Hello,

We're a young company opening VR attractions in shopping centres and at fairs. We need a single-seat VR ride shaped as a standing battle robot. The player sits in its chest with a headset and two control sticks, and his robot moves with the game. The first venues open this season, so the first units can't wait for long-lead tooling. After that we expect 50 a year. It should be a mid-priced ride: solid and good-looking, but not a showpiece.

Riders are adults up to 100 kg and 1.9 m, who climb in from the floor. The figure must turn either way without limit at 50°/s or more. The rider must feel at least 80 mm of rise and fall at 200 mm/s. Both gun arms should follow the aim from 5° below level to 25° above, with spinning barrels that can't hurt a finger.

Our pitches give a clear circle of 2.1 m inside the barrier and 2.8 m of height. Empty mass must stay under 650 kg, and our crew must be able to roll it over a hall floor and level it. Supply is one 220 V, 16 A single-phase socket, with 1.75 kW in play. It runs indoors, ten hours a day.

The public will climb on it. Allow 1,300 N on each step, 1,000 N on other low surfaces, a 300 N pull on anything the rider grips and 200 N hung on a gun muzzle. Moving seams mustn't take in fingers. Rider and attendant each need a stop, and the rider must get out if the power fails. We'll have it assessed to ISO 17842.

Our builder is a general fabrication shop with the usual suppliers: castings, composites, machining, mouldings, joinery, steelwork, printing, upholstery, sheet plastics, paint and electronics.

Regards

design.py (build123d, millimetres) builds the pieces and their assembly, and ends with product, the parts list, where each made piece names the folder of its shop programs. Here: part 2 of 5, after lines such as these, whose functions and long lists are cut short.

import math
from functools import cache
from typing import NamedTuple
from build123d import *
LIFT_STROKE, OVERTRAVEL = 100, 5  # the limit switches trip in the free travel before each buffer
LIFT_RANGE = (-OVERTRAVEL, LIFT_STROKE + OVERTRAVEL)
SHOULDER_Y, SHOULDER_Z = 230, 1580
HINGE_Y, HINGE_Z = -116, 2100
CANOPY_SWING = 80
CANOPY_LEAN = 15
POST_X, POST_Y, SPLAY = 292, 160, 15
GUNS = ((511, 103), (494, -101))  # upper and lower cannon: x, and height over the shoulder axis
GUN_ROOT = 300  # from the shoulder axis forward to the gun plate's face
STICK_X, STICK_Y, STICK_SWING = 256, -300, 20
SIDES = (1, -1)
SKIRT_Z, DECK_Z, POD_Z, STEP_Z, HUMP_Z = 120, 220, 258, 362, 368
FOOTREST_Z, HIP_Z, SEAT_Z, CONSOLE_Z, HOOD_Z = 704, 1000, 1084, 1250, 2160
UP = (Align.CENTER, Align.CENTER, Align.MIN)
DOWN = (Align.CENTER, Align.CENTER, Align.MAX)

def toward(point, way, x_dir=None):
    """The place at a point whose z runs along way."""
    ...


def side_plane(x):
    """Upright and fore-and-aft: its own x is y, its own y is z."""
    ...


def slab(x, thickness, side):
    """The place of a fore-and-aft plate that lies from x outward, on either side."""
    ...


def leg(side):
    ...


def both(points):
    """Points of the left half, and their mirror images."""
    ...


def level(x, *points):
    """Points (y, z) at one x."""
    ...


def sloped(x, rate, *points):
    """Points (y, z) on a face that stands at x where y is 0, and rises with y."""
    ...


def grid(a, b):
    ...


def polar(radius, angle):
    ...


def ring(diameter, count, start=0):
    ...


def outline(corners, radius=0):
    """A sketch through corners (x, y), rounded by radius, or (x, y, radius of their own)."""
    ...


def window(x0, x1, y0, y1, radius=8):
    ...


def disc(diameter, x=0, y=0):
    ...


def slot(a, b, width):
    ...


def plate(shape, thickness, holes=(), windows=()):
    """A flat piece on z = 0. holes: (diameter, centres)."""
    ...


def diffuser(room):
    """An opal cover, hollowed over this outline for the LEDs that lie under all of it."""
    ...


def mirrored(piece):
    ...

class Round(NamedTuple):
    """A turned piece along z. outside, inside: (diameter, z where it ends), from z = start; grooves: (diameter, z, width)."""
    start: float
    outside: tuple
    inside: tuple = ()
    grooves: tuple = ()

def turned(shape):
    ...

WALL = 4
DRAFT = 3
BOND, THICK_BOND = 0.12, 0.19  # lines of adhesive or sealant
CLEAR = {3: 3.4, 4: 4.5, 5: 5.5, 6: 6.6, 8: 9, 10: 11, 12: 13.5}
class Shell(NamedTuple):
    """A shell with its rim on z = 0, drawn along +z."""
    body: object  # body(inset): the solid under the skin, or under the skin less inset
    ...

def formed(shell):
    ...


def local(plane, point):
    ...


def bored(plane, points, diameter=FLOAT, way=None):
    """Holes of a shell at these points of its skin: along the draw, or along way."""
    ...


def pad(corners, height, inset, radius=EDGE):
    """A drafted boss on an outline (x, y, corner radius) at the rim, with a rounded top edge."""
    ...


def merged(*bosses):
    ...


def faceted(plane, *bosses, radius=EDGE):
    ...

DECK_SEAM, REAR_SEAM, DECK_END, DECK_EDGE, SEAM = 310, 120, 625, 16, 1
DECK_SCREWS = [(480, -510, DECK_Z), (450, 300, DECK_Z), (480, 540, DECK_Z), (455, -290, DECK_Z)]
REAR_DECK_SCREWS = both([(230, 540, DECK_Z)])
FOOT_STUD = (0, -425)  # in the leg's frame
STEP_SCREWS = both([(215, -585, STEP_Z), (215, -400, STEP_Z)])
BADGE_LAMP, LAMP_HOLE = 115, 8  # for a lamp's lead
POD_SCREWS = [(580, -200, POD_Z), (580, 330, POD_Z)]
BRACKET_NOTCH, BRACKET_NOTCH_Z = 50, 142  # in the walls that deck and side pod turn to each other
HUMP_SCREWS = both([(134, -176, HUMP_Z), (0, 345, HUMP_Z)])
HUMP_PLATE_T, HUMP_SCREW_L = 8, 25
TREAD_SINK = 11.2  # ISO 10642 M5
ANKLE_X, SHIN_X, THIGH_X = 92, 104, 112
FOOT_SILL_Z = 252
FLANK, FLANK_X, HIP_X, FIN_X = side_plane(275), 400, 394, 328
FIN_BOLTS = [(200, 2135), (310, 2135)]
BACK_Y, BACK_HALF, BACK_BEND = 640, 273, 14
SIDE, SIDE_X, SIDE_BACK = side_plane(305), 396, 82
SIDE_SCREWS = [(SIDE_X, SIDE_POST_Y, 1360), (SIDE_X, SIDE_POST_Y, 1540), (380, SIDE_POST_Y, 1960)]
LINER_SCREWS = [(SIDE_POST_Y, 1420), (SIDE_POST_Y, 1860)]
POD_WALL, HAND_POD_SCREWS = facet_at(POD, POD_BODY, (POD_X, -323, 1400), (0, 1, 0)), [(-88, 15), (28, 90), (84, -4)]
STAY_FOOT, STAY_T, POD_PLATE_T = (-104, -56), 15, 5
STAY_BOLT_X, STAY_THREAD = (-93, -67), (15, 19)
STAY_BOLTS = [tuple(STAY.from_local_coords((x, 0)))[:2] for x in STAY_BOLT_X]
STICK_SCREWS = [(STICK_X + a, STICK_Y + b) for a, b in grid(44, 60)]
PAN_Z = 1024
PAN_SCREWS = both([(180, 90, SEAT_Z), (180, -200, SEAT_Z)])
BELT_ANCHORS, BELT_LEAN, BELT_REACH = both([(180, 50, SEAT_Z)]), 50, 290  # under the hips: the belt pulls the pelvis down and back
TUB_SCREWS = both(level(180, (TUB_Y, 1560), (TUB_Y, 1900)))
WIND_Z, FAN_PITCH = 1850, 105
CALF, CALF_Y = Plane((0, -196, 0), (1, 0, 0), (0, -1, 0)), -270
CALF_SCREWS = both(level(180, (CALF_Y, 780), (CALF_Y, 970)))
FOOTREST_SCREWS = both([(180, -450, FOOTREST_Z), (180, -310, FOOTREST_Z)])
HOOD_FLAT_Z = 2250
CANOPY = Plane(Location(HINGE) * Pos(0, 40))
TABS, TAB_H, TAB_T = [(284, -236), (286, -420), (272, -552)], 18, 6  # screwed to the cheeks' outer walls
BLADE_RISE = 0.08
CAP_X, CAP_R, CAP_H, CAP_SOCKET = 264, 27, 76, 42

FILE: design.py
FLAP = [(42, -48), (66, -48), (96, 76), (62, 82)]  # outward and up from the cap's middle


def make_hinge_cap_left():
    """The ribbed cap over a canopy pin, with its mock mirror; x runs outward, z up."""
    flap = Plane.XZ.offset(6) * outline(FLAP, 6)
    with BuildPart() as cap:
        with Locations((0, -14, 0)):
            Cylinder(CAP_R - 5, CAP_H)
            with Locations(*[(0, 0, z) for z in range(-30, 31, 12)]):
                Cylinder(CAP_R, 7)
            with Locations((0, 0, CAP_H / 2)):
                Cone(13, 9, 7, align=UP)
        extrude(flap, amount=44)
        with Locations(toward((0, -20, -24), (1, 0, 0))):
            Cylinder(7, 56, align=UP)
        with Locations(toward((30, -28, 62), (1, 0, 0))):
            Cylinder(10, 36, align=UP)
        with Locations(toward((-CAP_SOCKET, 0, 0), (1, 0, 0))):  # the socket over the pin's head
            Cylinder(15, CAP_SOCKET - 4, align=UP)
            Cylinder(12.1, 10, align=UP, mode=Mode.SUBTRACT)
    return cap.part


def make_hinge_cap_right():
    return mirrored(make_hinge_cap_left())


# ---------------------------------------------------------------- arm skin, in the arm's frame: the shoulder axis is x, the cannons point along -y
ARM, ARM_X, ELBOW_X, BREECH_X = side_plane(585), 692, 818, 420
ARM_UPPER = (level(585, (-896, 22), (-884, 80), (-830, 106), (-340, 200), (-200, 196), (-200, 30)) + level(628, (-340, 192), (-210, 188))
             + sloped(696, BLADE_RISE, (-888, 28), (-878, 74), (-826, 98), (-210, 130), (-210, 44)))
ARM_LOWER = (level(585, (-902, -26), (-912, -60), (-868, -152), (-440, -186), (-200, -204), (-200, -2)) + level(616, (-440, -180))
             + sloped(694, BLADE_RISE, (-894, -32), (-903, -60), (-862, -145), (-210, -12), (-210, -170)))
ARM_GROOVE = level(585, (-868, -70), (-868, 70), (-180, 90), (-180, -50)) + sloped(688, BLADE_RISE, (-860, -60), (-860, 60), (-190, 80), (-190, -40))
ARM_ROOT = (level(585, (-430, -176), (-330, -270), (-170, -430), (-110, -430), (150, -300), (230, -100), (230, 120), (40, 300), (-150, 312), (-290, 200))
            + level(630, (-404, -176)) + level(660, (-162, -418), (-114, -418), (-146, 300), (32, 288))
            + level(ARM_X, (-230, -170), (-110, -330), (130, -284), (210, -96), (210, 112), (20, 236), (-170, 216), (-240, 60)))
ARM_LINER = [(-896, 22), (-884, 80), (-830, 106), (-296, 200), (-150, 311), (40, 299), (228, 120), (228, -100), (148, -299), (-110, -429), (-170, -429), (-416, -188),
             (-868, -152), (-911, -60), (-901, -26), (-866, -24), (-866, 22)]
ARM_ROOM, ELBOW_ROOM = window(-278, 278, -11, 11, 7), slot((0, -50), (0, 50), 20)
GILLS = (-742, -676)  # chevrons, on both sides of the light
ARM_LAMP, ELBOW_LAMP = (659, -320, 12), (ELBOW_X, 116, -30)
AMMO_BELT_L, AMMO_BELT_W, AMMO_RIBS = 176, 84, 6
ARM_SCREWS = level(ARM_X, (-150, 110), (-120, -190), (90, 0))
ELBOW_SCREWS = level(ELBOW_X, (60, 50), (80, -120))
ELBOW = (level(ARM_X, (-222, 50), (-206, -160), (-90, -300), (110, -272), (196, -94), (196, 104), (10, 204), (-140, 180))
         + level(780, (-160, 50), (-140, -110), (-30, -262), (-100, 128)) + level(ELBOW_X, (-20, 76), (-10, -110), (60, -214), (120, -200), (176, -80), (176, 84), (50, 120)))
BREECH = Plane((ARM.origin.X - WALL, 0, 0), (0, -1, 0), (-1, 0, 0))
BREECH_BODY = (level(581, (-326, 190), (-326, -166), (-166, -406), (-110, -410), (130, -270), (196, -90), (196, 110), (20, 280), (-170, 280))
               + level(480, (-318, 184), (-318, -164), (-162, -398), (-112, -400), (16, 270), (-166, 270))
               + level(BREECH_X, (-312, 160), (-312, -152), (-150, -250), (104, -200), (164, -84), (164, 96), (8, 234), (-170, 226)))
BREECH_SCREWS = [(-250, 100), (-250, -110), (80, -60)]


def arm_shell():
    gills = [slot((y, -44), (y - 44, -126), 16) for y in GILLS] + [slot((y, 52), (y - 26, 82), 14) for y in GILLS]
    return Shell(faceted(ARM, ARM_ROOT, ARM_UPPER, ARM_LOWER, ARM_GROOVE), cuts=tuple(gills),
                 holes=bored(ARM, ARM_SCREWS) + bored(ARM, [(ARM_X, y, z) for _, y, z in ELBOW_SCREWS] + [(ARM_X, 0, 0)], 22) + bored(ARM, [ARM_LAMP], LAMP_HOLE), rim=BOND)


@cache
def make_arm_shell_left():
    return formed(arm_shell())


def make_arm_shell_right():
    return mirrored(make_arm_shell_left())


def make_arm_liner():
    return plate(outline(ARM_LINER, 8), WALL, [(ARM_STUD_D + 6, [p[1:] for p in ARM_SCREWS]), (STUD_D + 6, [p[1:] for p in ELBOW_SCREWS]), (80, [(0, 0), (-264, ARM_LAMP[2])])])


def make_arm_light():
    return diffuser(ARM_ROOM)


def make_elbow_light():
    return diffuser(ELBOW_ROOM)


def make_elbow_rib():
    return plate(slot((0, -50), (0, 50), 16), WALL)


def make_ammo_belt():
    """The ribbed mock feed belt under the cannons."""
    with BuildPart() as belt:
        Box(AMMO_BELT_W, AMMO_BELT_L, 5, align=UP)
        with BuildSketch(Plane.XY.offset(5)):
            with GridLocations(1, 28, 1, AMMO_RIBS):
                Rectangle(AMMO_BELT_W - 12, 22)
        extrude(amount=10, taper=25)
    return belt.part


def make_belt_toe():
    with BuildPart() as toe:
        with BuildSketch():
            RectangleRounded(AMMO_BELT_W + 8, 80, 14)
        extrude(amount=26, taper=12)
        fillet(toe.faces().sort_by(Axis.Z)[-1].edges(), 6)
        with BuildSketch():
            RectangleRounded(AMMO_BELT_W - 12, 60, 10)
        extrude(amount=22, mode=Mode.SUBTRACT)
    return toe.part


def elbow_pod_shell():
    return Shell(faceted(side_plane(ARM_X), ELBOW, radius=18), holes=bored(side_plane(ARM_X), ELBOW_SCREWS) + bored(side_plane(ARM_X), [ELBOW_LAMP], LAMP_HOLE))


def make_elbow_pod_left():
    return formed(elbow_pod_shell())


def make_elbow_pod_right():
    return mirrored(make_elbow_pod_left())


def breech_cover_shell():
    return Shell(faceted(BREECH, BREECH_BODY), cuts=(disc(104),),
                 holes=bored(BREECH, [(x, -318, z) for x, z in GUNS], 50, (0, -1, 0)) + bored(BREECH, level(BREECH_X, *BREECH_SCREWS)), rim=BOND)


def make_breech_cover_left():
    return formed(breech_cover_shell())


def make_breech_cover_right():
    return mirrored(make_breech_cover_left())


# ---------------------------------------------------------------- steelwork and machined pieces, all under the skin
def tube(section, length, holes=()):
    """Hollow section (width, height, wall) along z. holes: (diameter, z, outward direction), each through one wall."""
    w, h, wall = section
    with BuildPart() as piece:
        with BuildSketch():
            RectangleRounded(w, h, 2 * wall)
            RectangleRounded(w - 2 * wall, h - 2 * wall, wall, mode=Mode.SUBTRACT)
        extrude(amount=length)
        for diameter, z, (u, v) in holes:
            with Locations(toward((u * w / 2, v * h / 2, z), (u, v, 0))):
                Cylinder(diameter / 2, 3 * wall, mode=Mode.SUBTRACT)
    return piece.part


STUD_D, STUD_THREAD = 16, 13


def stud(length, diameter=STUD_D):
    """A welded stand-off for a cover, tapped M6 in its free end."""
    with BuildPart() as piece:
        Cylinder(diameter / 2, length, align=UP)
        with Locations((0, 0, length)):
            Cylinder(3, STUD_THREAD, align=DOWN, mode=Mode.SUBTRACT)
            Cylinder(2.5, STUD_THREAD + 4, align=DOWN, mode=Mode.SUBTRACT)
    return piece.part


GROMMETS = {"Hub grommet": (40, 5), "Rib grommet": (32, 6), "Post grommet": (32, 4), "Hip grommet": (50, 5), "Tray grommet": (50, 4), "Shoulder grommet": (30, 5), "Cannon grommet": (14, 5)}  # hole, depth
BEAM, POST, SPINE, FRAME = (80, 40, 3), (100, 100, 4), (60, 60, 3), (40, 40, 2.5)
VENT = 5

# ---- fixed base
BASE_D, BASE_Z, BASE_TURN, INLET_TURN, SPOKES, RIM_BAR = 1260, 40, -96, 114, 6, 4
SPOKE_R, BLOCK_R, BLOCK_L, LEVELLER_R = 100, 550, 70, 590
BASE_TOP, COVER_T, HUB_D, HUB_T = BASE_Z + BEAM[1], 1.2, 450, 15
HUB_TOP, CONNECTOR_TURNS = BASE_TOP + HUB_T, (0, 6)  # mains, and the attendant's pendant
GUARD_R, GUARD_BAR = 332, (2, 55)
SWITCH_AT, PENDANT_AT = (Rot(0, 0, INLET_TURN + turn) * Pos(1350, 0, 0) for turn in CONNECTOR_TURNS)  # outside the circle that the arms sweep
CASTOR_AT, CASTOR_SPOKES, CASTOR_PAD = (560, 85), (0, 2, 3, 5), (70, 90, 12)
# Both seats of the slewing ring are faced after welding, each with a pilot for its race.
RING_H, RING_BORE, OUTER_RACE, INNER_RACE, RING_PILOT, SEAT_CUT = 50, 240, 331, 330.8, 330.9, 1.5
OUTER_CIRCLE, INNER_CIRCLE = 385, 280
RING_Z, OUTER_BOLTS, INNER_BOLTS = HUB_TOP - SEAT_CUT, ring(OUTER_CIRCLE, 2 * SPOKES, BASE_TURN + 15), ring(INNER_CIRCLE, 16)  # the outer ones end between the spokes
BOLT_ACCESS, GREASE_AT = ring(OUTER_CIRCLE, 4, 45)[2:], ring(INNER_CIRCLE, 32)[25]  # under the drive cover; the table is turned from bolt to bolt
SLIP_SCREWS, SLIP_ARM, HOME_AT, HOME_GAP = ring(72, 4, 45), (0, -72), (100, 300), 2.5
HUB_EARTH, TABLE_EARTH, TRAY_EARTH, CARRIAGE_EARTH = (56, 0), (-80, -60), (95, 1290), (64, 1470)
HOME_Z = BASE_TOP + COVER_T + 12 + HOME_GAP


def make_base_spoke():
    return tube(BEAM, BLOCK_R - SPOKE_R)


def make_foot_block():
    with BuildPart() as block:
        Box(*BEAM[:2], BLOCK_L, align=UP)
        with Locations(toward((0, 0, LEVELLER_R - BLOCK_R), (0, 1, 0))):
            Cylinder(8, BEAM[1], mode=Mode.SUBTRACT)
    return block.part


def hub_plate_blank():
    return plate(disc(HUB_D), HUB_T, [(CLEAR[12], OUTER_BOLTS), (5, SLIP_SCREWS), (6, [HUB_EARTH]), (GROMMETS["Hub grommet"][0], [(0, 0)]), (80, ring(220, 6, BASE_TURN + 30))])


def make_hub_plate():
    blank = hub_plate_blank()
    with BuildPart() as hub:
        add(blank)
        with BuildSketch(Plane.XY.offset(HUB_T)):
            Circle(HUB_D)
            Circle(RING_PILOT / 2, mode=Mode.SUBTRACT)
        extrude(amount=-SEAT_CUT, mode=Mode.SUBTRACT)
    return hub.part


def make_gear_guard():
    """A hoop round ring and pinion that ends less than 6 mm under the table plate."""
    wall, height = GUARD_BAR
    with BuildPart() as guard:
        Cylinder(GUARD_R, height, align=UP)
        Cylinder(GUARD_R - wall, height, align=UP, mode=Mode.SUBTRACT)
    return guard.part


def make_base_cover():
    return plate(disc(BASE_D), COVER_T, [(HUB_D + 1, [(0, 0)]), (CLEAR[12], [HOME_AT])])


def connector_places():
    return [Rot(0, 0, turn) * toward((BASE_D / 2, 0, BEAM[1] / 2), (1, 0, 0)) for turn in CONNECTOR_TURNS]


def make_base_rim():
    with BuildPart() as rim:
        Cylinder(BASE_D / 2, BEAM[1], align=UP)
        Cylinder(BASE_D / 2 - RIM_BAR, BEAM[1], align=UP, mode=Mode.SUBTRACT)
        with Locations(*connector_places()):  # M20 x 1.5
            Cylinder(10, 20, mode=Mode.SUBTRACT)
    return rim.part


def make_castor_pad():
    w, h, t = CASTOR_PAD
    return plate(window(-w / 2, w / 2, -h / 2, h / 2, 4), t, [(12, [(0, 0)])])


# ---- yaw drive and turntable
MODULE, RING_TEETH, PINION_TEETH, BACKLASH, ROOT_FILLET = 4, 108, 18, 0.15, 2
PINION_Y, PINION_Z, PINION_W, PINION_BORE = MODULE * (RING_TEETH + PINION_TEETH) / 2, 100, 38, 32
PINION_KEY, PINION_KEYWAY, KEYWAY_R = (10, 8, 32), 19.3, 0.6  # DIN 6885
PINION_BLANK = Round(0, ((MODULE * (PINION_TEETH + 2), PINION_W),), ((PINION_BORE, PINION_W),))
TABLE_Z, TABLE_T = 142, 10
TABLE_TOP = TABLE_Z + TABLE_T
BEAM_TOP = TABLE_TOP + BEAM[1]
YAW_SCREWS = [(a, PINION_Y + b) for a, b in grid(116, 116)]
LONG_BEAM_X, END_BEAM_Y, END_BEAM_L, STEP_BEAM_Y = 430, (DECK_SCREWS[0][1], DECK_SCREWS[2][1]), 1020, -360
STEP_LEGS, STEP_PLATE_T = [(s * 160, y) for y in (END_BEAM_Y[0], STEP_BEAM_Y) for s in SIDES], 6
DECK_RIB, DECK_RIBS = (274, 6), both([(422, -540), (452, -480), (342, -390), (342, -330)])
FLANGE_T, FLANGE_BOLTS = 10, grid(70, 156)
POST_BOLTS = [tuple((leg(s) * Pos(*p)).position)[:2] for s in SIDES for p in FLANGE_BOLTS]
POST_CABLE_Z, BRACKET_T = 192, 10
TABLE_PLAN, REDUCER_PILOT = both([(150, -350), (350, -150), (350, -30), (470, 10), (470, 310), (150, 360)]), 90.04
# Ribs carry the posts' tilting moment to the slewing ring: 2 MN m a radian.
RIB_T, RIB_TOP, CHORD_X, CROSS_RIB_Y, MIDDLE_RIB_Y, RIB_WAY = 6, DECK_Z - WALL - BOND, 160, (38, 282), 162, (122, 180)
PLY_T, PLY_EDGE = DECK_Z - WALL - BEAM_TOP, 296


def gear(teeth):
    """Involute teeth of 20 degrees, one of them on +x."""
    pitch, lean = MODULE * teeth / 2, math.radians(20)
    base, root, tip = pitch * math.cos(lean), pitch - 1.25 * MODULE, pitch + MODULE
    foot = max(base, root)

    def at(r, k, side):
        roll = math.acos(min(base / r, 1))
        turn = 2 * math.pi * k / teeth + side * ((math.pi * MODULE / 2 - BACKLASH) / 2 / pitch + math.tan(lean) - lean - math.tan(roll) + roll)
        return r * math.cos(turn), r * math.sin(turn)
    edges = []
    for k in range(teeth):
        for side in SIDES:
            edges.append(Edge.make_three_point_arc(at(foot, k, side), at(pitch, k, side), at(tip, k, side)))
            if foot > root:
                edges.append(Edge.make_line(at(root, k, side), at(foot, k, side)))
        edges += [Edge.make_line(at(tip, k, -1), at(tip, k, 1)), Edge.make_line(at(root, k, 1), at(root, k + 1, -1))]
    face = Face(Wire(edges))
    return face.fillet_2d(ROOT_FILLET, face.vertices().filter_by(lambda v: math.hypot(v.X, v.Y) < root + 0.01)) if foot > root else face


def make_pinion():
    blank, teeth = turned(PINION_BLANK), gear(PINION_TEETH)
    with BuildPart() as pinion:
        extrude(teeth, amount=PINION_W, dir=(0, 0, 1))
        add(blank, mode=Mode.INTERSECT)
        with BuildSketch():
            RectangleRounded(PINION_KEYWAY, PINION_KEY[0], KEYWAY_R, align=(Align.MIN, Align.CENTER))
        extrude(amount=PINION_W, mode=Mode.SUBTRACT)
    return pinion.part


def table_plate_blank():
    lightening = [window(*sorted((s * 190, s * 310)), -140, 0, 20) for s in SIDES] + [window(-130, 130, -280, -194, 20)]
    return plate(outline(TABLE_PLAN, 20), TABLE_T, [(100, [(0, 0)]), (round(REDUCER_PILOT) - 2, [(0, PINION_Y)]), (CLEAR[12], [*INNER_BOLTS, HOME_AT]), (24, BOLT_ACCESS), (20, [GREASE_AT]),
                                                    (10, POST_BOLTS + YAW_SCREWS), (6, [TABLE_EARTH, SLIP_ARM])], lightening)


def make_table_plate():
    """The ring's seat and the reducer's pilot are cut in one set-up, which fixes the gears' centres."""
    blank = table_plate_blank()
    with BuildPart() as table:
        add(blank)
        with BuildSketch():
            Circle(RING_PILOT / 2)
            Circle(RING_BORE / 2 - 2, mode=Mode.SUBTRACT)
        extrude(amount=SEAT_CUT, mode=Mode.SUBTRACT)
        with Locations((0, PINION_Y)):
            Cylinder(REDUCER_PILOT / 2, TABLE_T, align=UP, mode=Mode.SUBTRACT)
    return table.part


def make_chord_rib():
    front, rear, step = STEP_BEAM_Y + BEAM[0] / 2, END_BEAM_Y[1] - BEAM[0] / 2, PLY_EDGE - 8
    shape = outline([(front, TABLE_TOP), (rear, TABLE_TOP), (rear, BEAM_TOP), (step, BEAM_TOP, 6), (step, RIB_TOP), (front + 60, RIB_TOP), (front, BEAM_TOP)])
    return plate(shape, RIB_T, [(GROMMETS["Rib grommet"][0], [RIB_WAY])])


def make_cross_rib():
    inner, outer = CHORD_X + RIB_T / 2, LONG_BEAM_X - BEAM[0] / 2
    return plate(outline([(inner, TABLE_TOP), (outer, TABLE_TOP), (outer, BEAM_TOP), (PLY_EDGE - 8, BEAM_TOP, 6), (PLY_EDGE - 32, RIB_TOP), (inner, RIB_TOP)]), RIB_T)


def make_middle_rib():
    half = CHORD_X - RIB_T / 2
    return plate(window(-half, half, TABLE_TOP, RIB_TOP, 0), RIB_T)


def make_deck_board():
    """Plywood on the beams and ribs, under the side and rear decks. The shells' studs locate it."""
    shape = outline([(PLY_EDGE, -318), (478, -318), (478, 492), (570, 492), (570, 540), (505, 600), (SEAM, 600), (SEAM, 410), (70, 410), (130, PLY_EDGE), (PLY_EDGE, PLY_EDGE),
                     (PLY_EDGE, 240), (366, 240), (366, 90), (PLY_EDGE, 80)], 8)
    studs = [p[:2] for p in (*DECK_SCREWS[1:], REAR_DECK_SCREWS[0], tuple((leg(1) * Pos(*FOOT_STUD)).position))]
    return plate(shape, PLY_T, [(STUD_D + 6, studs)])


def make_pod_board():
    """Plywood under a side pod's top, on the shoulders of both brackets."""
    shape = outline([(534, -290), (602, -290), (644, 76), (644, 244), (596, 418), (542, 418)], 8)
    return plate(shape, PLY_T, windows=[slot((x - 12, y), (x + 12, y), BRACKET_T + 4) for x, y, _ in POD_SCREWS])


def make_long_beam():
    return tube(BEAM, END_BEAM_Y[1] - END_BEAM_Y[0] - BEAM[0], [(VENT, 60, (1, 0))])


def make_end_beam():
    return tube(BEAM, END_BEAM_L)


def make_step_beam():
    return tube(BEAM, 2 * LONG_BEAM_X - BEAM[0], [(VENT, 60, (1, 0))])


def make_step_leg():
    return tube(FRAME, STEP_Z - WALL - STEP_PLATE_T - BEAM_TOP, [(VENT, 60, (1, 0))])


def make_step_plate():
    return plate(outline(both([(254, -614), (254, -392), (194, -318)]), 10), STEP_PLATE_T, [(5, [p[:2] for p in STEP_SCREWS])])


def make_pod_bracket():
    """It stays above the skirt's edge, and passes through notches in deck and pod."""
    x, top, beam, low, neck = POD_SCREWS[0][0], POD_Z - WALL, LONG_BEAM_X + BEAM[0] / 2, SKIRT_Z + 6, BRACKET_NOTCH_Z + 20
    seat = top - PLY_T
    blank = plate(outline([(beam - 70, TABLE_TOP), (beam, TABLE_TOP), (beam, BEAM_TOP - 6), (beam + 16, neck, 5), (x - 44, neck, 5), (x - 44, seat), (x - 15, seat), (x - 15, top),
                           (x + 15, top), (x + 15, seat), (x + 44, seat), (x + 44, seat - 24, 5), (x - 10, low, 8), (beam, low, 8), (beam - 70, TABLE_Z)]), BRACKET_T)
    with BuildPart() as bracket:
        add(blank)
        with Locations(toward((x, top, BRACKET_T / 2), (0, 1, 0))):
            Cylinder(3, STUD_THREAD, align=DOWN, mode=Mode.SUBTRACT)
            Cylinder(2.5, STUD_THREAD + 4, align=DOWN, mode=Mode.SUBTRACT)
    return bracket.part


def make_deck_rib():
    """On edge under the deck's front corners, where people step."""
    return plate(window(-DECK_RIB[0] / 2, DECK_RIB[0] / 2, BEAM_TOP, DECK_Z - WALL - BOND, 2), DECK_RIB[1])


def make_deck_stud():
    return stud(DECK_Z - WALL - BEAM_TOP)


def make_foot_stud():
    return stud(FOOT_SILL_Z - WALL - BEAM_TOP)


def make_drive_cover_stud():
    return stud(HUMP_Z - WALL - HUMP_PLATE_T - TABLE_TOP)


def make_drive_cover_plate():
    """It lies on the three studs and backs the drive cover's top, where people step."""
    return plate(outline(both([(204, -214), (204, -136), (52, 416)]), 24), HUMP_PLATE_T, [(CLEAR[6], [p[:2] for p in HUMP_SCREWS])])


def make_leg_post():
    foot = TABLE_TOP + FLANGE_T
    return tube(POST, HIP_Z - FLANGE_T - foot, [(GROMMETS["Post grommet"][0], POST_CABLE_Z - foot, (s, 0)) for s in SIDES])


def make_post_flange():
    return plate(window(-60, 60, -100, 100, 12), FLANGE_T, [(CLEAR[10], FLANGE_BOLTS), (70, [(0, 0)])])


def make_ankle_stud():
    return stud(ANKLE_X - WALL - POST[0] / 2)


def make_thigh_stud():
    return stud(THIGH_X - WALL - POST[0] / 2)


# ---- spine and lift
HIP_T, HIP_WAYS = 12, both([(POST_X - 8, POST_Y)])
HIP_TOP = HIP_Z + HIP_T
SILL_SCREWS, FLOOR_SCREWS = both([(150, 62), (146, 150)]), both([(190, 402), (0, 402)])
APRON_Y, APRON_T, GUARD_GAP = -106, 2, 4
SPINE_X, SPINE_Y, SPINE_TOP = 120, 270, 1900
RAIL_Z, RAIL_L, RAIL_W, RAIL_PITCH, BLOCK_H = 1360, 500, 23, 60, 40
RAIL_PAD, RAIL_PAD_T, TRACK_W, TRACK_CUT = (40, 15), 11, 54, 1  # the rails' seats and the blocks' tracks are milled after welding
RAIL_Y = SPINE_Y - SPINE[1] / 2 - RAIL_PAD_T
CARRIAGE_Y = RAIL_Y - BLOCK_H + TRACK_CUT
RAIL_HOLES = [(0, RAIL_PITCH * (k - 3.5)) for k in range(8)]
BLOCKS = [(s * SPINE_X, z) for s in SIDES for z in (1170, 1450)]
BLOCK_HOLES = grid(35, 35)
ROD_EYE_Z, LUG_R, LUG_X, LUG_T = 1440, 25, 12, 8
CYLINDER_SCREWS = grid(60, 60)
FRAME_X, FRAME_Y, FRAME_Z, FRAME_TOP = 180, 160, 1060, 2100  # middles of the cockpit frame's tubes
# A buffer gives 5 mm at full speed and force; the cylinder has 10 mm more at each end.
BUFFER_H, BUFFERS = FRAME_Z - FRAME[1] / 2 - OVERTRAVEL - HIP_TOP, both([(FRAME_X, 110)])
BRIDGE_Z = ROD_EYE_Z + LUG_R + LIFT_RANGE[1] + BUFFER_H
SHOULDER_PLATE_T = 8
SHOULDER_PLATE_X = FIN_X - WALL - SHOULDER_PLATE_T
SHOULDER_BOLTS, ARM_BOLTS = ring(105, 6), ring(66, 4, 45)
TRAY_Y, TRAY_T, TRAY_SCREWS = 440, 4, [(s * SPINE_X, z) for s in SIDES for z in (1190, 1670)]
TRAY = Plane((0, TRAY_Y, 0), (-1, 0, 0), (0, 1, 0))
# width, height, depth, and places on the tray
UNITS = {"Computer": ((280, 200, 90), [(-70, 1810)]), "Amplifier": ((90, 120, 40), [(150, 1810)]),
         "Main servo drive": ((55, 160, 170), [(-195, 1560), (-125, 1560)]), "Arm servo drive": ((40, 160, 135), [(-60, 1560), (-5, 1560)]),
         "Control supply": ((115, 215, 30), [(-165, 1330)]), "Light supply": ((97, 159, 30), [(-45, 1330)]), "Safety relay": ((23, 100, 115), [(40, 1410)]),
         "Contactor": ((45, 80, 85), [(90, 1410)]), "Breaker": ((36, 85, 75), [(160, 1260)]), "Mains filter": ((50, 85, 40), [(160, 1410)]),
         "Fuse block": ((50, 50, 45), [(40, 1302)])}
EAR = 7  # from a unit's end to its fixing screw
BOARD, BOARD_AT, BOARD_HOLES, STANDOFF_H = (150, 100, 1.6), (135, 1570), [(x, y) for x in (-70, 70) for y in (-45, 45)] + both([(31, -33)]), 10
BOARD_OUTLETS, BOARD_INLET, BOARD_LOOP, BOARD_USB = [15.5 * (n - 3.5) for n in range(8)], -52, -36, 18
TRAY_WAYS = [(-225, 1686), (225, 1686), (50, 1230)]


def unit_screws():
    return [(x, z + s * (size[1] / 2 + EAR)) for size, places in UNITS.values() for x, z in places for s in SIDES]


def make_hip_plate():
    shape = outline(both([(250, 44), (378, 70), (378, 266), (326, 340), (250, 420)]), 12)
    return plate(shape, HIP_T, [(10, POST_BOLTS), (GROMMETS["Hip grommet"][0], HIP_WAYS), (8, BUFFERS), (6, SILL_SCREWS + FLOOR_SCREWS),
                                (CLEAR[8], [(a, SPINE_Y + b) for a, b in CYLINDER_SCREWS])], [window(-130, 130, 80, 190, 20)])


def make_hip_sill():
    """It shuts the room under the seat from below. The apron slides past its front edge."""
    shape = outline(both([(272, APRON_Y + GUARD_GAP), (272, -76), (386, -68), (386, 72), (252, 36), (216, 60), (166, 200)]), 4)
    return plate(shape, COVER_T, [(CLEAR[6], SILL_SCREWS)])


def make_bay_floor():
    """It shuts the electrical bay between hip plate, flanks and rear cover."""
    shape = outline(both([(200, 384), (330, 282), (386, 262), (386, 288), (369, 338), (281, 464)]), 4)
    return plate(shape, COVER_T, [(CLEAR[6], FLOOR_SCREWS)])


def make_spine_tube():
    """The lift pin and the socket for its nut pass through the two large holes."""
    return tube(SPINE, SPINE_TOP - HIP_TOP, [(VENT, 800, (0, 1)), *[(32, ROD_EYE_Z - HIP_TOP, (s, 0)) for s in SIDES]])


def make_spine_gusset():
    return plate(outline([(10, 0), (110, 0), (110, 15), (15, 150), (0, 150), (0, 10)]), 8)


def make_shoulder_beam():
    return tube(SPINE, 2 * SHOULDER_PLATE_X, [(VENT, 100, (1, 0))])


def rail_pad_blank():
    w, t = RAIL_PAD
    return plate(window(-w / 2, w / 2, -RAIL_L / 2, RAIL_L / 2, 3), t, [(6, RAIL_HOLES)])


def make_rail_pad():
    """The rail lies against the shoulder that its seat leaves."""
    blank = rail_pad_blank()
    with BuildPart() as piece:
        add(blank)
        with Locations((-RAIL_W / 2, 0, RAIL_PAD_T)):
            Box(RAIL_PAD[0], RAIL_L, RAIL_PAD[1], align=(Align.MIN, Align.CENTER, Align.MIN), mode=Mode.SUBTRACT)
    return piece.part


def make_stop_bridge():
    half = SPINE_X - SPINE[0] / 2
    return plate(window(-half, half, -22, 22, 2), 12, [(8, [(0, 0)])])


def make_shoulder_plate():
    shape = outline([(150, HIP_TOP), (330, HIP_TOP), (360, 1300, 20), (360, 2166, 10), (140, 2166, 10), (140, 1300, 20)])
    axis = [(SHOULDER_Y + a, SHOULDER_Z + b) for a, b in SHOULDER_BOLTS]
    return plate(shape, SHOULDER_PLATE_T, [(78.5, [(SHOULDER_Y, SHOULDER_Z)]), (CLEAR[8], axis), (8, FIN_BOLTS)],
                 [window(192, 300, *zs, 24) for zs in ((1060, 1250), (1290, 1480), (1680, 1870), (1990, 2100))])


def make_flank_stud():
    return stud(FLANK_X - FIN_X)


def make_tray_stud():
    return stud(TRAY_Y - SPINE_Y - SPINE[1] / 2)


def make_tray():
    """Open behind the computer, the control supply and the board, so that air gets round them."""
    holes = [(CLEAR[6], TRAY_SCREWS), (4, unit_screws()), (6, [TRAY_EARTH]), (3, [(BOARD_AT[0] + a, BOARD_AT[1] + b) for a, b in BOARD_HOLES]), (GROMMETS["Tray grommet"][0], TRAY_WAYS)]
    openings = [Pos(*at) * window(16 - w / 2, w / 2 - 16, 26 - h / 2, h / 2 - 26, 12) for (w, h, _), (at,) in (UNITS["Computer"], UNITS["Control supply"], (BOARD, [BOARD_AT]))]
    return plate(window(-256, 256, 1160, 1940, 12), TRAY_T, holes, openings)


def make_rear_cover_stud():
    return stud(BACK_Y - WALL - TRAY_Y - TRAY_T)


# ---- shoulders: z of these pieces is the distance from the middle of the machine
SHOULDER_BEARING, SHOULDER_BEARINGS = (40, 68, 15), (318, 389)  # 6008
HOUSING_FACE, REDUCER_X, ARM_PLATE_X, ARM_PLATE_T = 334, 204, BREECH_X + WALL, 8
ARM_STUD_D, END_PLAY, ARM_PILOT, ARM_RIB_T, ARM_RIB_Z = 22, 0.3, 78, 5, 45
# Each bearing is pressed on by its inner ring, against a shoulder or the spacer. Its outer ring slides in, with retaining compound.
# The housing's spigot runs through the shoulder plate and centres the reducer.
SHOULDER_HOUSING = Round(312, ((ARM_PILOT - 0.03, 324), (128, HOUSING_FACE), (84, 404)), ((68.02, 333), (62, 389), (68.02, 404)))
SHOULDER_SPACER = Round(333, ((46, 389),), ((40.4, 389),))
SHOULDER_SHAFT = Round(198, ((29.98, 318), (40.01, 333), (39.4, 389), (40.01, 404), (47, 406), (90, ARM_PLATE_X)), ((15, ARM_PLATE_X),), ((28.6, REDUCER_X - END_PLAY - 1.6, 1.6),))
SHOULDER_KEY, SHOULDER_KEY_AT = (8, 7, 70), toward((11, 0, 262), (1, 0, 0), (0, 0, 1))  # DIN 6885


def make_shoulder_housing():
    blank = turned(SHOULDER_HOUSING)
    with BuildPart() as housing:
        add(blank)
        with Locations(*[(*p, HOUSING_FACE) for p in SHOULDER_BOLTS]):
            Cylinder(CLEAR[8] / 2, 30, mode=Mode.SUBTRACT)
    return housing.part


def make_shoulder_spacer():
    return turned(SHOULDER_SPACER)


def key(size):
    width, height, length = size
    with BuildPart() as piece:
        with BuildSketch():
            SlotOverall(length, width)
        extrude(amount=height)
    return piece.part


def make_shoulder_shaft():
    blank, keyway = turned(SHOULDER_SHAFT), key(SHOULDER_KEY)
    with BuildPart() as shaft:
        add(blank)
        add(SHOULDER_KEY_AT * keyway, mode=Mode.SUBTRACT)
        with Locations(*[(*p, ARM_PLATE_X) for p in ARM_BOLTS]):
            Cylinder(5, 40, mode=Mode.SUBTRACT)
    return shaft.part


def make_arm_plate():
    shape = outline([(-GUN_ROOT, 140), (-GUN_ROOT, -138), (-130, -216), (102, -142), (116, 20), (70, 80), (-140, 140)], 6)
    return plate(shape, ARM_PLATE_T, [(CLEAR[10], ARM_BOLTS), (GROMMETS["Shoulder grommet"][0], [(0, 0)]), (6, BREECH_SCREWS)], [outline([(-250, 70), (-250, -80), (-110, -150), (-80, -60), (-80, 70)], 16)])


def make_arm_rib():
    """On edge from the gun plate back past the shaft's flange, against a sideways shove on the cannons."""
    foot, front = ARM_PLATE_X + ARM_PLATE_T, ARM_PLATE_T - GUN_ROOT
    return plate(outline([(foot, front), (foot + 90, front), (foot + 45, front + 60, 20), (foot + 45, -40, 20), (foot + 10, 40, 5), (foot, 40)]), ARM_RIB_T)


def make_gun_plate():
    return plate(window(ARM_PLATE_X + ARM_PLATE_T, 545, -136, 138, 3), ARM_PLATE_T, [(GROMMETS["Cannon grommet"][0], GUNS), (CLEAR[5], [(x + a, z + b) for x, z in GUNS for a, b in COLLAR_SCREWS])])


def make_arm_stud():
    return stud(ARM_X - WALL - ARM_PLATE_X - ARM_PLATE_T, ARM_STUD_D)


def make_elbow_stud():
    return stud(ELBOW_X - WALL - ARM_PLATE_X - ARM_PLATE_T)


# ---- cannons: z of these pieces runs forward from the gun plate
SLEEVE_D, SLEEVE_WALL, SLEEVE_Z, SLEEVE_SCREW_Z = 110, 4, (70, 270), (78, 262)
SLEEVE_VENT, SLEEVE_ROWS, SLEEVE_VENT_Z = 18, 10, range(122, 240, 36)
COLLAR_SCREWS, MOTOR_SCREWS, MOTOR_PLATE_SCREWS, BARRELS = ring(32, 4, 45), ring(28, 4, 45), ring(47, 3), ring(62, 4)
SPINDLE_BEARING, SPINDLE_BEARINGS = (17, 35, 10), (210, 266)  # 6003
MOTOR_Z, MOTOR_PLATE_T, MUZZLE_Z, MUZZLE_RING_T = 162, 4, 548, 15
SPIGOT, MUZZLE_LAMP_BORE = 104.88, 96
CANNON_SLEEVE = Round(SLEEVE_Z[0], ((SLEEVE_D, SLEEVE_Z[1]),), ((105, 87), (SLEEVE_D - 2 * SLEEVE_WALL, 253), (105, SLEEVE_Z[1])))
CANNON_COLLAR = Round(0, ((46, 28), (100, 56), (116, 70), (SPIGOT, 86)), ((14, 38), (84, 86)))
CANNON_HOUSING = Round(MOTOR_Z + MOTOR_PLATE_T, ((58, 254), (SPIGOT, 270), (114, 276)), ((37, 210), (35.02, 220), (31, 266), (35.02, 276)))
SPINDLE = Round(188, ((12, 206.5), (17.01, 220), (16.6, 266), (17.01, 276), (20, 298), (17.03, 311.5)), grooves=((16.2, SPINDLE_BEARINGS[0] - END_PLAY - 1.1, 1.1),))
SPINDLE_SPACER = Round(220, ((22, 266),), ((17.4, 266),))
SPINDLE_FLAT, SPINDLE_FLAT_END, SPINDLE_THREAD = 5, 206, (16, 20)
COLLAR_THREAD, HOUSING_THREAD = (13, 17), (11, 14)  # depth of the thread and of its hole
RING_WAY, LAMP_WAY = (0, -40), (9.5, 9.5)  # for the leads of the muzzle lamp
ROTOR_HUB = Round(280, ((94, 312),), ((38, 298), (17, 312)))
BARREL = Round(292, ((19.9, 312), (30, MUZZLE_Z), (19.75, 598)), ((14, 598),))


def sleeve_screws(z, diameter=SLEEVE_D):
    return [Rot(0, 0, a) * toward((diameter / 2, 0, z), (1, 0, 0)) for a in (90, 210, 330)]


def sleeve_vents():
    return [Rot(0, 0, 360 * (k + 0.5) / SLEEVE_ROWS) * toward((SLEEVE_D / 2, 0, z), (1, 0, 0)) for k in range(SLEEVE_ROWS) for z in SLEEVE_VENT_Z]


def make_cannon_collar():
    blank = turned(CANNON_COLLAR)
    with BuildPart() as collar:
        add(blank)
        with Locations(*COLLAR_SCREWS):
            Cylinder(2.5, COLLAR_THREAD[0], align=UP, mode=Mode.SUBTRACT)
            Cylinder(2.1, COLLAR_THREAD[1], align=UP, mode=Mode.SUBTRACT)
        with Locations(*sleeve_screws(SLEEVE_SCREW_Z[0])):
            Cylinder(2, 32, mode=Mode.SUBTRACT)
    return collar.part


def make_cannon_sleeve():
    blank = turned(CANNON_SLEEVE)
    with BuildPart() as sleeve:
        add(blank)
        with Locations(*sleeve_vents()):
            Cylinder(SLEEVE_VENT / 2, 12, mode=Mode.SUBTRACT)
        with Locations(*[p for z in SLEEVE_SCREW_Z for p in sleeve_screws(z)]):
            Cylinder(CLEAR[4] / 2, 12, mode=Mode.SUBTRACT)
    return sleeve.part


def make_cannon_housing():
    blank = turned(CANNON_HOUSING)
    with BuildPart() as housing:
        add(blank)
        with Locations(*[toward((*p, CANNON_HOUSING.start), (0, 0, -1)) for p in MOTOR_PLATE_SCREWS], *sleeve_screws(SLEEVE_SCREW_Z[1], SPIGOT)):
            Cylinder(2, HOUSING_THREAD[0], align=DOWN, mode=Mode.SUBTRACT)
            Cylinder(1.65, HOUSING_THREAD[1], align=DOWN, mode=Mode.SUBTRACT)
        with Locations((*RING_WAY, SLEEVE_Z[1])):
            Cylinder(4, 40, mode=Mode.SUBTRACT)
    return housing.part


def make_motor_plate():
    return plate(disc(60), MOTOR_PLATE_T, [(22.4, [(0, 0)]), (CLEAR[3], MOTOR_SCREWS), (CLEAR[4], MOTOR_PLATE_SCREWS)])


def make_spindle():
    blank = turned(SPINDLE)
    with BuildPart() as spindle:
        add(blank)
        with Locations((SPINDLE_FLAT, 0, SPINDLE_FLAT_END)):
            Box(5, 12, 30, align=(Align.MIN, Align.CENTER, Align.MAX), mode=Mode.SUBTRACT)
        with Locations((0, 0, SPINDLE.outside[-1][1])):
            Cylinder(3, SPINDLE_THREAD[0], align=DOWN, mode=Mode.SUBTRACT)
            Cylinder(2.5, SPINDLE_THREAD[1], align=DOWN, mode=Mode.SUBTRACT)
    return spindle.part


def make_spindle_spacer():
    return turned(SPINDLE_SPACER)


def make_rotor_hub():
    blank = turned(ROTOR_HUB)
    with BuildPart() as hub:
        add(blank)
        with Locations(*[(*p, ROTOR_HUB.start) for p in BARRELS]):
            Cylinder(10, 40, align=UP, mode=Mode.SUBTRACT)
        with Locations((*LAMP_WAY, ROTOR_HUB.start)):
            Cylinder(2, 40, align=UP, mode=Mode.SUBTRACT)
    return hub.part


def make_barrel():
    return turned(BARREL)


def make_muzzle_ring():
    return plate(disc(118), MUZZLE_RING_T, [(20, BARRELS)])


def make_muzzle_disc():
    return plate(disc(106), WALL, [(20, BARRELS)])


# ---- cockpit frame
HALF = FRAME[0] / 2
HANGER_Y, FOOT_RAIL_Y, FOOT_RAIL_Z = CALF_Y + WALL + HALF, -490, FOOTREST_Z - WALL - HALF

ARMREST_X, ARMREST_Y, CONSOLE_PLATE_T = 239, -262, 8
ARMREST_Z = CONSOLE_Z - WALL - CONSOLE_PLATE_T - HALF
TOP_ARM_Y, SIDE_POST_X, SIDE_POST_Z = -80, SIDE.origin.X + HALF, 1296
CROSS_TUBES = [(HANGER_Y, FRAME_Z), (0, FRAME_Z), (FRAME_Y, FRAME_TOP), (-450, FOOT_RAIL_Z), (-330, FOOT_RAIL_Z)]
RIVET_NUT, RIVET_NUT_L = {5: 7, 6: 9}, 12  # thread: hole
CARRIAGE_T, CARRIAGE_Z, SEAT_PLATE_T, CHEEK_BOLTS = 10, (1120, 1500), 8, (-56, -4)
BELT_Y, BELT_SLEEVE_L, ANCHOR_T = BELT_ANCHORS[0][1], 42, 3
SEAT_KNEE_T, SEAT_KNEE_Y, SEAT_KNEE_Z = 8, -60, 1190  # thickness, front end and top
BELT_Z = FRAME_Z - HALF + FRAME[2] + BELT_SLEEVE_L
BACK_SHAKER_Z, SEAT_SHAKER_Y = 1380, -165
CUSHION_T = 56
HEADSET_AT = Pos(0, -160, SEAT_Z + CUSHION_T)  # between rides


def make_seat_rail():
    start = HANGER_Y - HALF
    return tube(FRAME, FRAME_Y + HALF - start, [(RIVET_NUT[6], p[1] - start, (0, 1)) for p in PAN_SCREWS[:2]] + [(d, BELT_Y - start, (0, s)) for s, d in zip(SIDES, (17, CLEAR[10]))])


def make_seat_knee():
    """Along the outside of a seat rail and up its upright, so that one side alone carries a person on the footrest."""
    low, high, front, rear = FRAME_Z - HALF, FRAME_Z + HALF, FRAME_Y - HALF, FRAME_Y + HALF
    return plate(outline([(SEAT_KNEE_Y, low), (rear, low), (rear, SEAT_KNEE_Z), (front, SEAT_KNEE_Z), (front, high, 4), (SEAT_KNEE_Y, high)]), SEAT_KNEE_T)


def make_cross_tube():
    return tube(FRAME, 2 * (FRAME_X - HALF), [(VENT, 60, (0, -1))])


def make_upright():
    start = FRAME_Z + HALF
    return tube(FRAME, FRAME_TOP + HALF - start, [(RIVET_NUT[6], p[2] - start, (0, -1)) for p in TUB_SCREWS[:2]])


def make_hanger():
    start = FOOT_RAIL_Z + HALF
    return tube(FRAME, FRAME_Z - HALF - start, [(RIVET_NUT[6], p[2] - start, (0, -1)) for p in CALF_SCREWS[:2]])


def make_foot_rail():
    return tube(FRAME, HANGER_Y + HALF - FOOT_RAIL_Y, [(RIVET_NUT[5], p[1] - FOOT_RAIL_Y, (0, 1)) for p in FOOTREST_SCREWS[:2]])


def make_top_arm():
    """The heads of the cheek's bolts pass through the inner wall."""
    return tube(FRAME, FRAME_Y - HALF - TOP_ARM_Y, [(d, y - TOP_ARM_Y, (s, 0)) for y in CHEEK_BOLTS for s, d in zip(SIDES, (CLEAR[8], 14))])


def make_armrest_tube():
    return tube(FRAME, FRAME_Y + HALF - ARMREST_Y)


def make_armrest_spacer():
    with BuildPart() as spacer:
        Box(30, 30, ARMREST_X - FRAME_X - 2 * HALF, align=UP)
    return spacer.part


def make_console_plate():
    return plate(window(222, 376, -338, -204, 10), CONSOLE_PLATE_T, [(5, STICK_SCREWS), (52, [(STICK_X, STICK_Y)]), (CLEAR[8], STAY_BOLTS)])


def make_pod_stay():
    (inner, outer), foot, wall = STAY_FOOT, CONSOLE_Z - WALL, -WALL - POD_PLATE_T
    blank = plate(outline([(inner, foot), (outer, foot), (outer, 1262, 8), (wall, 1300), (wall, 1440), (wall - 10, 1440, 4), (wall - 30, 1312, 20), (inner, 1272, 8)]), STAY_T)
    with BuildPart() as stay:
        add(blank)
        with Locations(*[toward((x, foot, STAY_T / 2), (0, -1, 0)) for x in STAY_BOLT_X]):
            Cylinder(4, STAY_THREAD[0], align=DOWN, mode=Mode.SUBTRACT)
            Cylinder(3.4, STAY_THREAD[1], align=DOWN, mode=Mode.SUBTRACT)
    return stay.part


def make_pod_plate():
    return plate(outline([(-108, 14), (32, 108), (104, -6), (12, -100), (-16, -100)], 8), POD_PLATE_T, [(6, HAND_POD_SCREWS)])


def make_side_post():
    return tube(FRAME, FRAME_TOP - HALF - SIDE_POST_Z, [(RIVET_NUT[6], z - SIDE_POST_Z, (-1, 0)) for _, z in LINER_SCREWS])


def make_post_knee():
    foot = ARMREST_Z + HALF
    return plate(outline([(225, foot), (252, foot), (252, 1258, 4), (SIDE_POST_X + HALF, 1258), (SIDE_POST_X + HALF, SIDE_POST_Z), (250, SIDE_POST_Z, 8), (225, 1270, 8)]), 8)


def make_top_tie():
    return tube(FRAME, SIDE_POST_X - FRAME_X)


def make_sill_stud():
    return stud(SIDE_X - WALL - SIDE_POST_X - HALF)


def make_shoulder_stud():
    return stud(SIDE_SCREWS[2][0] - WALL - SIDE_POST_X - HALF)


def make_hood_stud():
    return stud(HOOD_FLAT_Z - WALL - FRAME_TOP - HALF)


def carriage_plate_blank():
    screws = [(x + a, z + b) for x, z in BLOCKS for a, b in BLOCK_HOLES]
    return plate(window(-196, 196, *CARRIAGE_Z, 10), CARRIAGE_T, [(CLEAR[6], screws), (6, [(0, BACK_SHAKER_Z), CARRIAGE_EARTH])], [window(-140, 140, 1215, 1330, 20)])


def make_carriage_plate():
    blank, (low, high) = carriage_plate_blank(), CARRIAGE_Z
    with BuildPart() as carriage:
        add(blank)
        with Locations(*both([(SPINE_X, (low + high) / 2)])):
            Box(TRACK_W, high - low, TRACK_CUT, align=UP, mode=Mode.SUBTRACT)
    return carriage.part


def make_lift_lug():
    root = CARRIAGE_Y - SPINE_Y
    return plate(outline([(root, -40), (LUG_R, -LUG_R, 16), (LUG_R, LUG_R, 8), (root, LUG_R)]), LUG_T, [(16, [(0, 0)])])


def make_seat_plate():
    return plate(window(-120, 120, HANGER_Y + HALF, -HALF, 3), SEAT_PLATE_T, [(6, [(0, SEAT_SHAKER_Y)])])


def make_apron():
    """It hangs from the seat rails, and still covers the hip sill's edge at the top of the stroke. Cables pass over it."""
    rail, low = FRAME_Z - HALF, HIP_Z - LIFT_RANGE[1] - 6
    outer, inner, top = FRAME_X + HALF + SEAM, FRAME_X - HALF - SEAM, rail + 16
    return plate(outline(both([(271, low, 6), (271, PAN_Z - 2), (260, PAN_Z - 2), (260, top), (outer, top), (outer, rail), (inner, rail), (inner, top)])), APRON_T)


def make_seat_cushion():
    """Moulded foam with its own skin, and a raised lumbar roll."""
    seat, roll = pad(both([(164, -232, 40), (164, 126, 30)]), CUSHION_T, 0, 20), pad(both([(156, 62, 30), (156, 130, 30)]), 206, 0, 16)
    with BuildPart() as cushion:
        add([seat, roll])
        split(bisect_by=Plane.XY)
    return cushion.part


def make_back_cushion():
    """It runs up behind the head and stands proud of the tub's rim. The wind fan blows through the window at the neck."""
    blank = pad(both([(166, 1340, 40), (166, 1760, 40), (130, 2048, 40)]), 62, 0, 20)
    with BuildPart() as cushion:
        add(blank)
        split(bisect_by=Plane.XY)
        with BuildSketch():
            with Locations((0, WIND_Z)):
                RectangleRounded(FAN_PITCH + 19, FAN_PITCH + 19, 14)
        extrude(amount=70, taper=-DRAFT, mode=Mode.SUBTRACT)
    return cushion.part


# ---- canopy hinge: x of these plates runs down the canopy's rim from the axis, y into the cockpit
CHEEK_X, CHEEK_T, HINGE_ARM_X, HINGE_ARM_T, STRAP_T = FRAME_X + HALF, 10, 212, 6, 4
SPRING_X, STOP_R, STOP_ANGLE = 228.5, 36, 20
LOCK_X, LOCK_AT, LOCK_SIZE, TARGET_T = 238, 140, (60, 46, 34), 8  # outboard of the cheeks, clear of the rider's head
LOCK_FACE = STRAP_T + TARGET_T + 0.05
LOCK_SCREWS = [(LOCK_AT + s * 20, 50) for s in SIDES]
HOOP_Y, HOOP_PATH, HOOP_TUBE, HOOP_BEND = -590, both([(234, 0), (234, 70), (60, 180)]), (16, 1.5), 40  # on the canopy's rim plane


# Shut, the crank is 6 degrees past centre: the springs add 5 N m to the weight's 5 N m. Open, they lift with 36 N m against 13.
CRANK, SPRING_FOOT, STOP_PIN = polar(60, 65), polar(231, 59), polar(STOP_R, STOP_ANGLE)
SPRING_SHUT = math.dist(CRANK, SPRING_FOOT)


def hinge_slab(x, thickness, side):
    return slab(x, thickness, side) * Pos(HINGE_Y, HINGE_Z) * Rot(0, 0, -90 - CANOPY_LEAN)


def hinge_point(x, point):
    return tuple((hinge_slab(x, 0, 1) * Pos(*point)).position)


def make_hinge_cheek():
    bolts = [tuple((hinge_slab(0, 0, 1).inverse() * Pos(0, y, FRAME_TOP)).position)[:2] for y in CHEEK_BOLTS]
    shape = outline([(-14, -18), (50, -8), (174, 36), (174, 62), (66, 84), (142, 202), (112, 222), (30, 130), (-46, 122), (-32, 48), (-14, 28)], 10)
    return plate(shape, CHEEK_T, [(12, [(0, 0)]), (5, LOCK_SCREWS), (6, [SPRING_FOOT, STOP_PIN]), (8, bolts)])


def make_hinge_arm():
    shape = outline([(-16, -16, 14), (20, -16, 14), (50, STRAP_T, 10), (250, STRAP_T), (250, 16, 4), (110, 36, 20), (36, 72, 12), (-26, 48, 16)])
    with BuildPart() as piece:
        with BuildSketch():
            add(shape)
            Circle(9, mode=Mode.SUBTRACT)
            with Locations(CRANK):
                Circle(3, mode=Mode.SUBTRACT)
            SlotArc(Edge.make_circle(STOP_R, start_angle=STOP_ANGLE + 0.7, end_angle=STOP_ANGLE + CANOPY_SWING - 0.7), 9, mode=Mode.SUBTRACT)
        extrude(amount=HINGE_ARM_T)
    return piece.part


def target_place(side):
    return toward(hinge_point(side * LOCK_X, (LOCK_AT, STRAP_T)), tuple(-CANOPY.z_dir))


def make_canopy_strap():
    shape = outline([(211, -114), (244, -114), (297, -250), (287, -480), (257, -650), (220, -650), (220, -576), (254, -470), (246, -340), (211, -300)], 5)
    return plate(shape, STRAP_T, [(6, [local(CANOPY, target_place(1).position)[:2]])])


def make_canopy_hoop():
    """It ties the two straps together behind the shield, so that a pull on one corner doesn't rack the shell."""
    diameter, wall = HOOP_TUBE
    with BuildPart() as hoop:
        with BuildLine(Plane.XZ):
            FilletPolyline(*HOOP_PATH, radius=HOOP_BEND)
        with BuildSketch():
            with Locations(HOOP_PATH[0]):
                Circle(diameter / 2)
                Circle(diameter / 2 - wall, mode=Mode.SUBTRACT)
        sweep()
    return hoop.part


def make_canopy_tab():
    return plate(outline(both([(14, -TAB_H), (14, 10, 8)])), TAB_T, [(6, [(0, 0)])])


# ---------------------------------------------------------------- bought parts
CAP_HEAD = {3: (5.5, 2.5), 4: (7, 3), 5: (8.5, 4), 6: (10, 5), 8: (13, 6), 10: (16, 8), 12: (18, 10)}  # head, key
BUTTON_HEAD = {4: (7.6, 2.2, 2.5), 5: (9.5, 2.75, 3), 6: (10.5, 3.3, 4), 10: (17.5, 5.5, 6)}  # head, height, key
PITCH = {3: 0.5, 4: 0.7, 5: 0.8, 6: 1, 8: 1.25, 10: 1.5, 12: 1.75, 16: 2, 20: 1.5}


def stack(*discs, bore=0):
    """Discs (diameter, z0, z1) on one axis."""
    with BuildPart() as piece:
        for diameter, z0, z1 in discs:
            with Locations((0, 0, z0)):
                Cylinder(diameter / 2, z1 - z0, align=UP)
        if bore:
            Cylinder(bore / 2, 2000, mode=Mode.SUBTRACT)
    return piece.part


def socketed(blank, top, key_size):
    with BuildPart() as screw:
        add(blank)
        with BuildSketch(Plane.XY.offset(top)):
            RegularPolygon(key_size / 2, 6, major_radius=False)
        extrude(amount=-0.55 * key_size, mode=Mode.SUBTRACT)
    return screw.part


def make_cap_screw(m, length):
    return socketed(stack((m, -length, 0), (CAP_HEAD[m][0], 0, m)), m, CAP_HEAD[m][1])


def make_button_screw(m, length):
    head, height, key_size = BUTTON_HEAD[m]
    with BuildPart() as blank:
        Cylinder(head / 2, height, align=UP)
        fillet(blank.edges().sort_by(Axis.Z)[-1], 0.8 * height)
        Cylinder(m / 2, length, align=DOWN)
    return socketed(blank.part, height, key_size)


SHELL_SCREW_L, SHELL_WASHER, M8_WASHER = 16, (18, 1.6), (8.4, 16, 1.6)


def make_shell_screw(length=SHELL_SCREW_L):
    diameter, height = SHELL_WASHER
    return merged(Pos(0, 0, height) * make_button_screw(6, length), stack((diameter, 0, height)))


def make_tread_screw(length):
    with BuildPart() as blank:
        Cone(2.5, TREAD_SINK / 2, TREAD_SINK / 2 - 2.5, align=DOWN)
        Cylinder(2.5, length, align=DOWN)
    return socketed(blank.part, 0, 3)


def make_rivet_nut(m):
    return stack((RIVET_NUT[m], -RIVET_NUT_L, 0), bore=m)


def make_earth_stud():
    return socketed(stack((6, -6, 0), (12, 0, 3), (10, 3, 9)), 9, 5)


def make_tube_plug(section, bore=0):
    w, h, wall = section
    with BuildPart() as plug:
        with BuildSketch():
            RectangleRounded(w, h, 2 * wall)
        extrude(amount=3)
        with BuildSketch():
            RectangleRounded(w - 2 * wall + 0.06, h - 2 * wall + 0.06, wall + 0.03)
            RectangleRounded(w - 2 * wall - 4, h - 2 * wall - 4, 1, mode=Mode.SUBTRACT)
        extrude(amount=-12)
        if bore:
            Cylinder(bore / 2, 8, mode=Mode.SUBTRACT)
    return plug.part


def make_grommet(hole, wall):
    """Its lip lies on z = 0."""
    return stack((hole + 4, 0, 2), (hole + 0.8, -wall, 0), bore=hole - 4)


SHOULDER_SCREW = {8: (13, 5.5, 4, 6), 16: (24, 11, 8, 12)}  # head, height, key, thread


def make_shoulder_screw(d, length, thread):
    head, height, key_size, m = SHOULDER_SCREW[d]
    return socketed(stack((head, 0, height), (d - 0.04, -length, 0), (m, -length - thread, -length)), height, key_size)


def make_nut(m, flats, height):
    with BuildPart() as nut:
        with BuildSketch():
            RegularPolygon(flats / 2, 6, major_radius=False)
            Circle(m / 2, mode=Mode.SUBTRACT)
        extrude(amount=height)
    return nut.part


def make_washer(bore, diameter, height):
    return stack((diameter, 0, height), bore=bore)


def make_circlip(groove, diameter, height):
    blank = make_washer(groove, diameter, height)
    with BuildPart() as clip:
        add(blank)
        Box(diameter, groove / 6, height, align=(Align.MIN, Align.CENTER, Align.MIN), mode=Mode.SUBTRACT)
    return clip.part


def make_inner_ring(bore, outside, width):
    return make_washer(bore, bore + 0.32 * (outside - bore), width)


def make_outer_ring(bore, outside, width):
    return make_washer(bore + 0.32 * (outside - bore) + 0.1, outside, width)


def make_key(size):
    return key(size)


LEVELLER_NUT_H, LEVELLER_STUD = 8, (22, 70)


def make_leveller():
    flats = make_nut(8, 24, 8)
    with BuildPart() as foot:
        Cylinder(32, 6, align=UP)
        with Locations((0, 0, 6)):
            Cone(30, 12, 11, align=UP)
        add(Pos(0, 0, LEVELLER_STUD[0] - 8) * flats)
        Cylinder(8, LEVELLER_STUD[1], align=UP)
    return foot.part


CASTOR_STEM, CASTOR_AXLE = 12, toward((16, 0, -38), (0, 1, 0))


def make_castor_fork():
    head, cheek = stack((12, 0, CASTOR_STEM), (50, -10, 0)), Plane.XZ.offset(16) * outline([(-18, -8), (18, -8), (28, -46, 8), (6, -46, 8)])
    with BuildPart() as fork:
        extrude(cheek, amount=3)
        mirror(about=Plane.XZ)
        add(head)
        with Locations(CASTOR_AXLE):
            Cylinder(4, 40)
    return fork.part
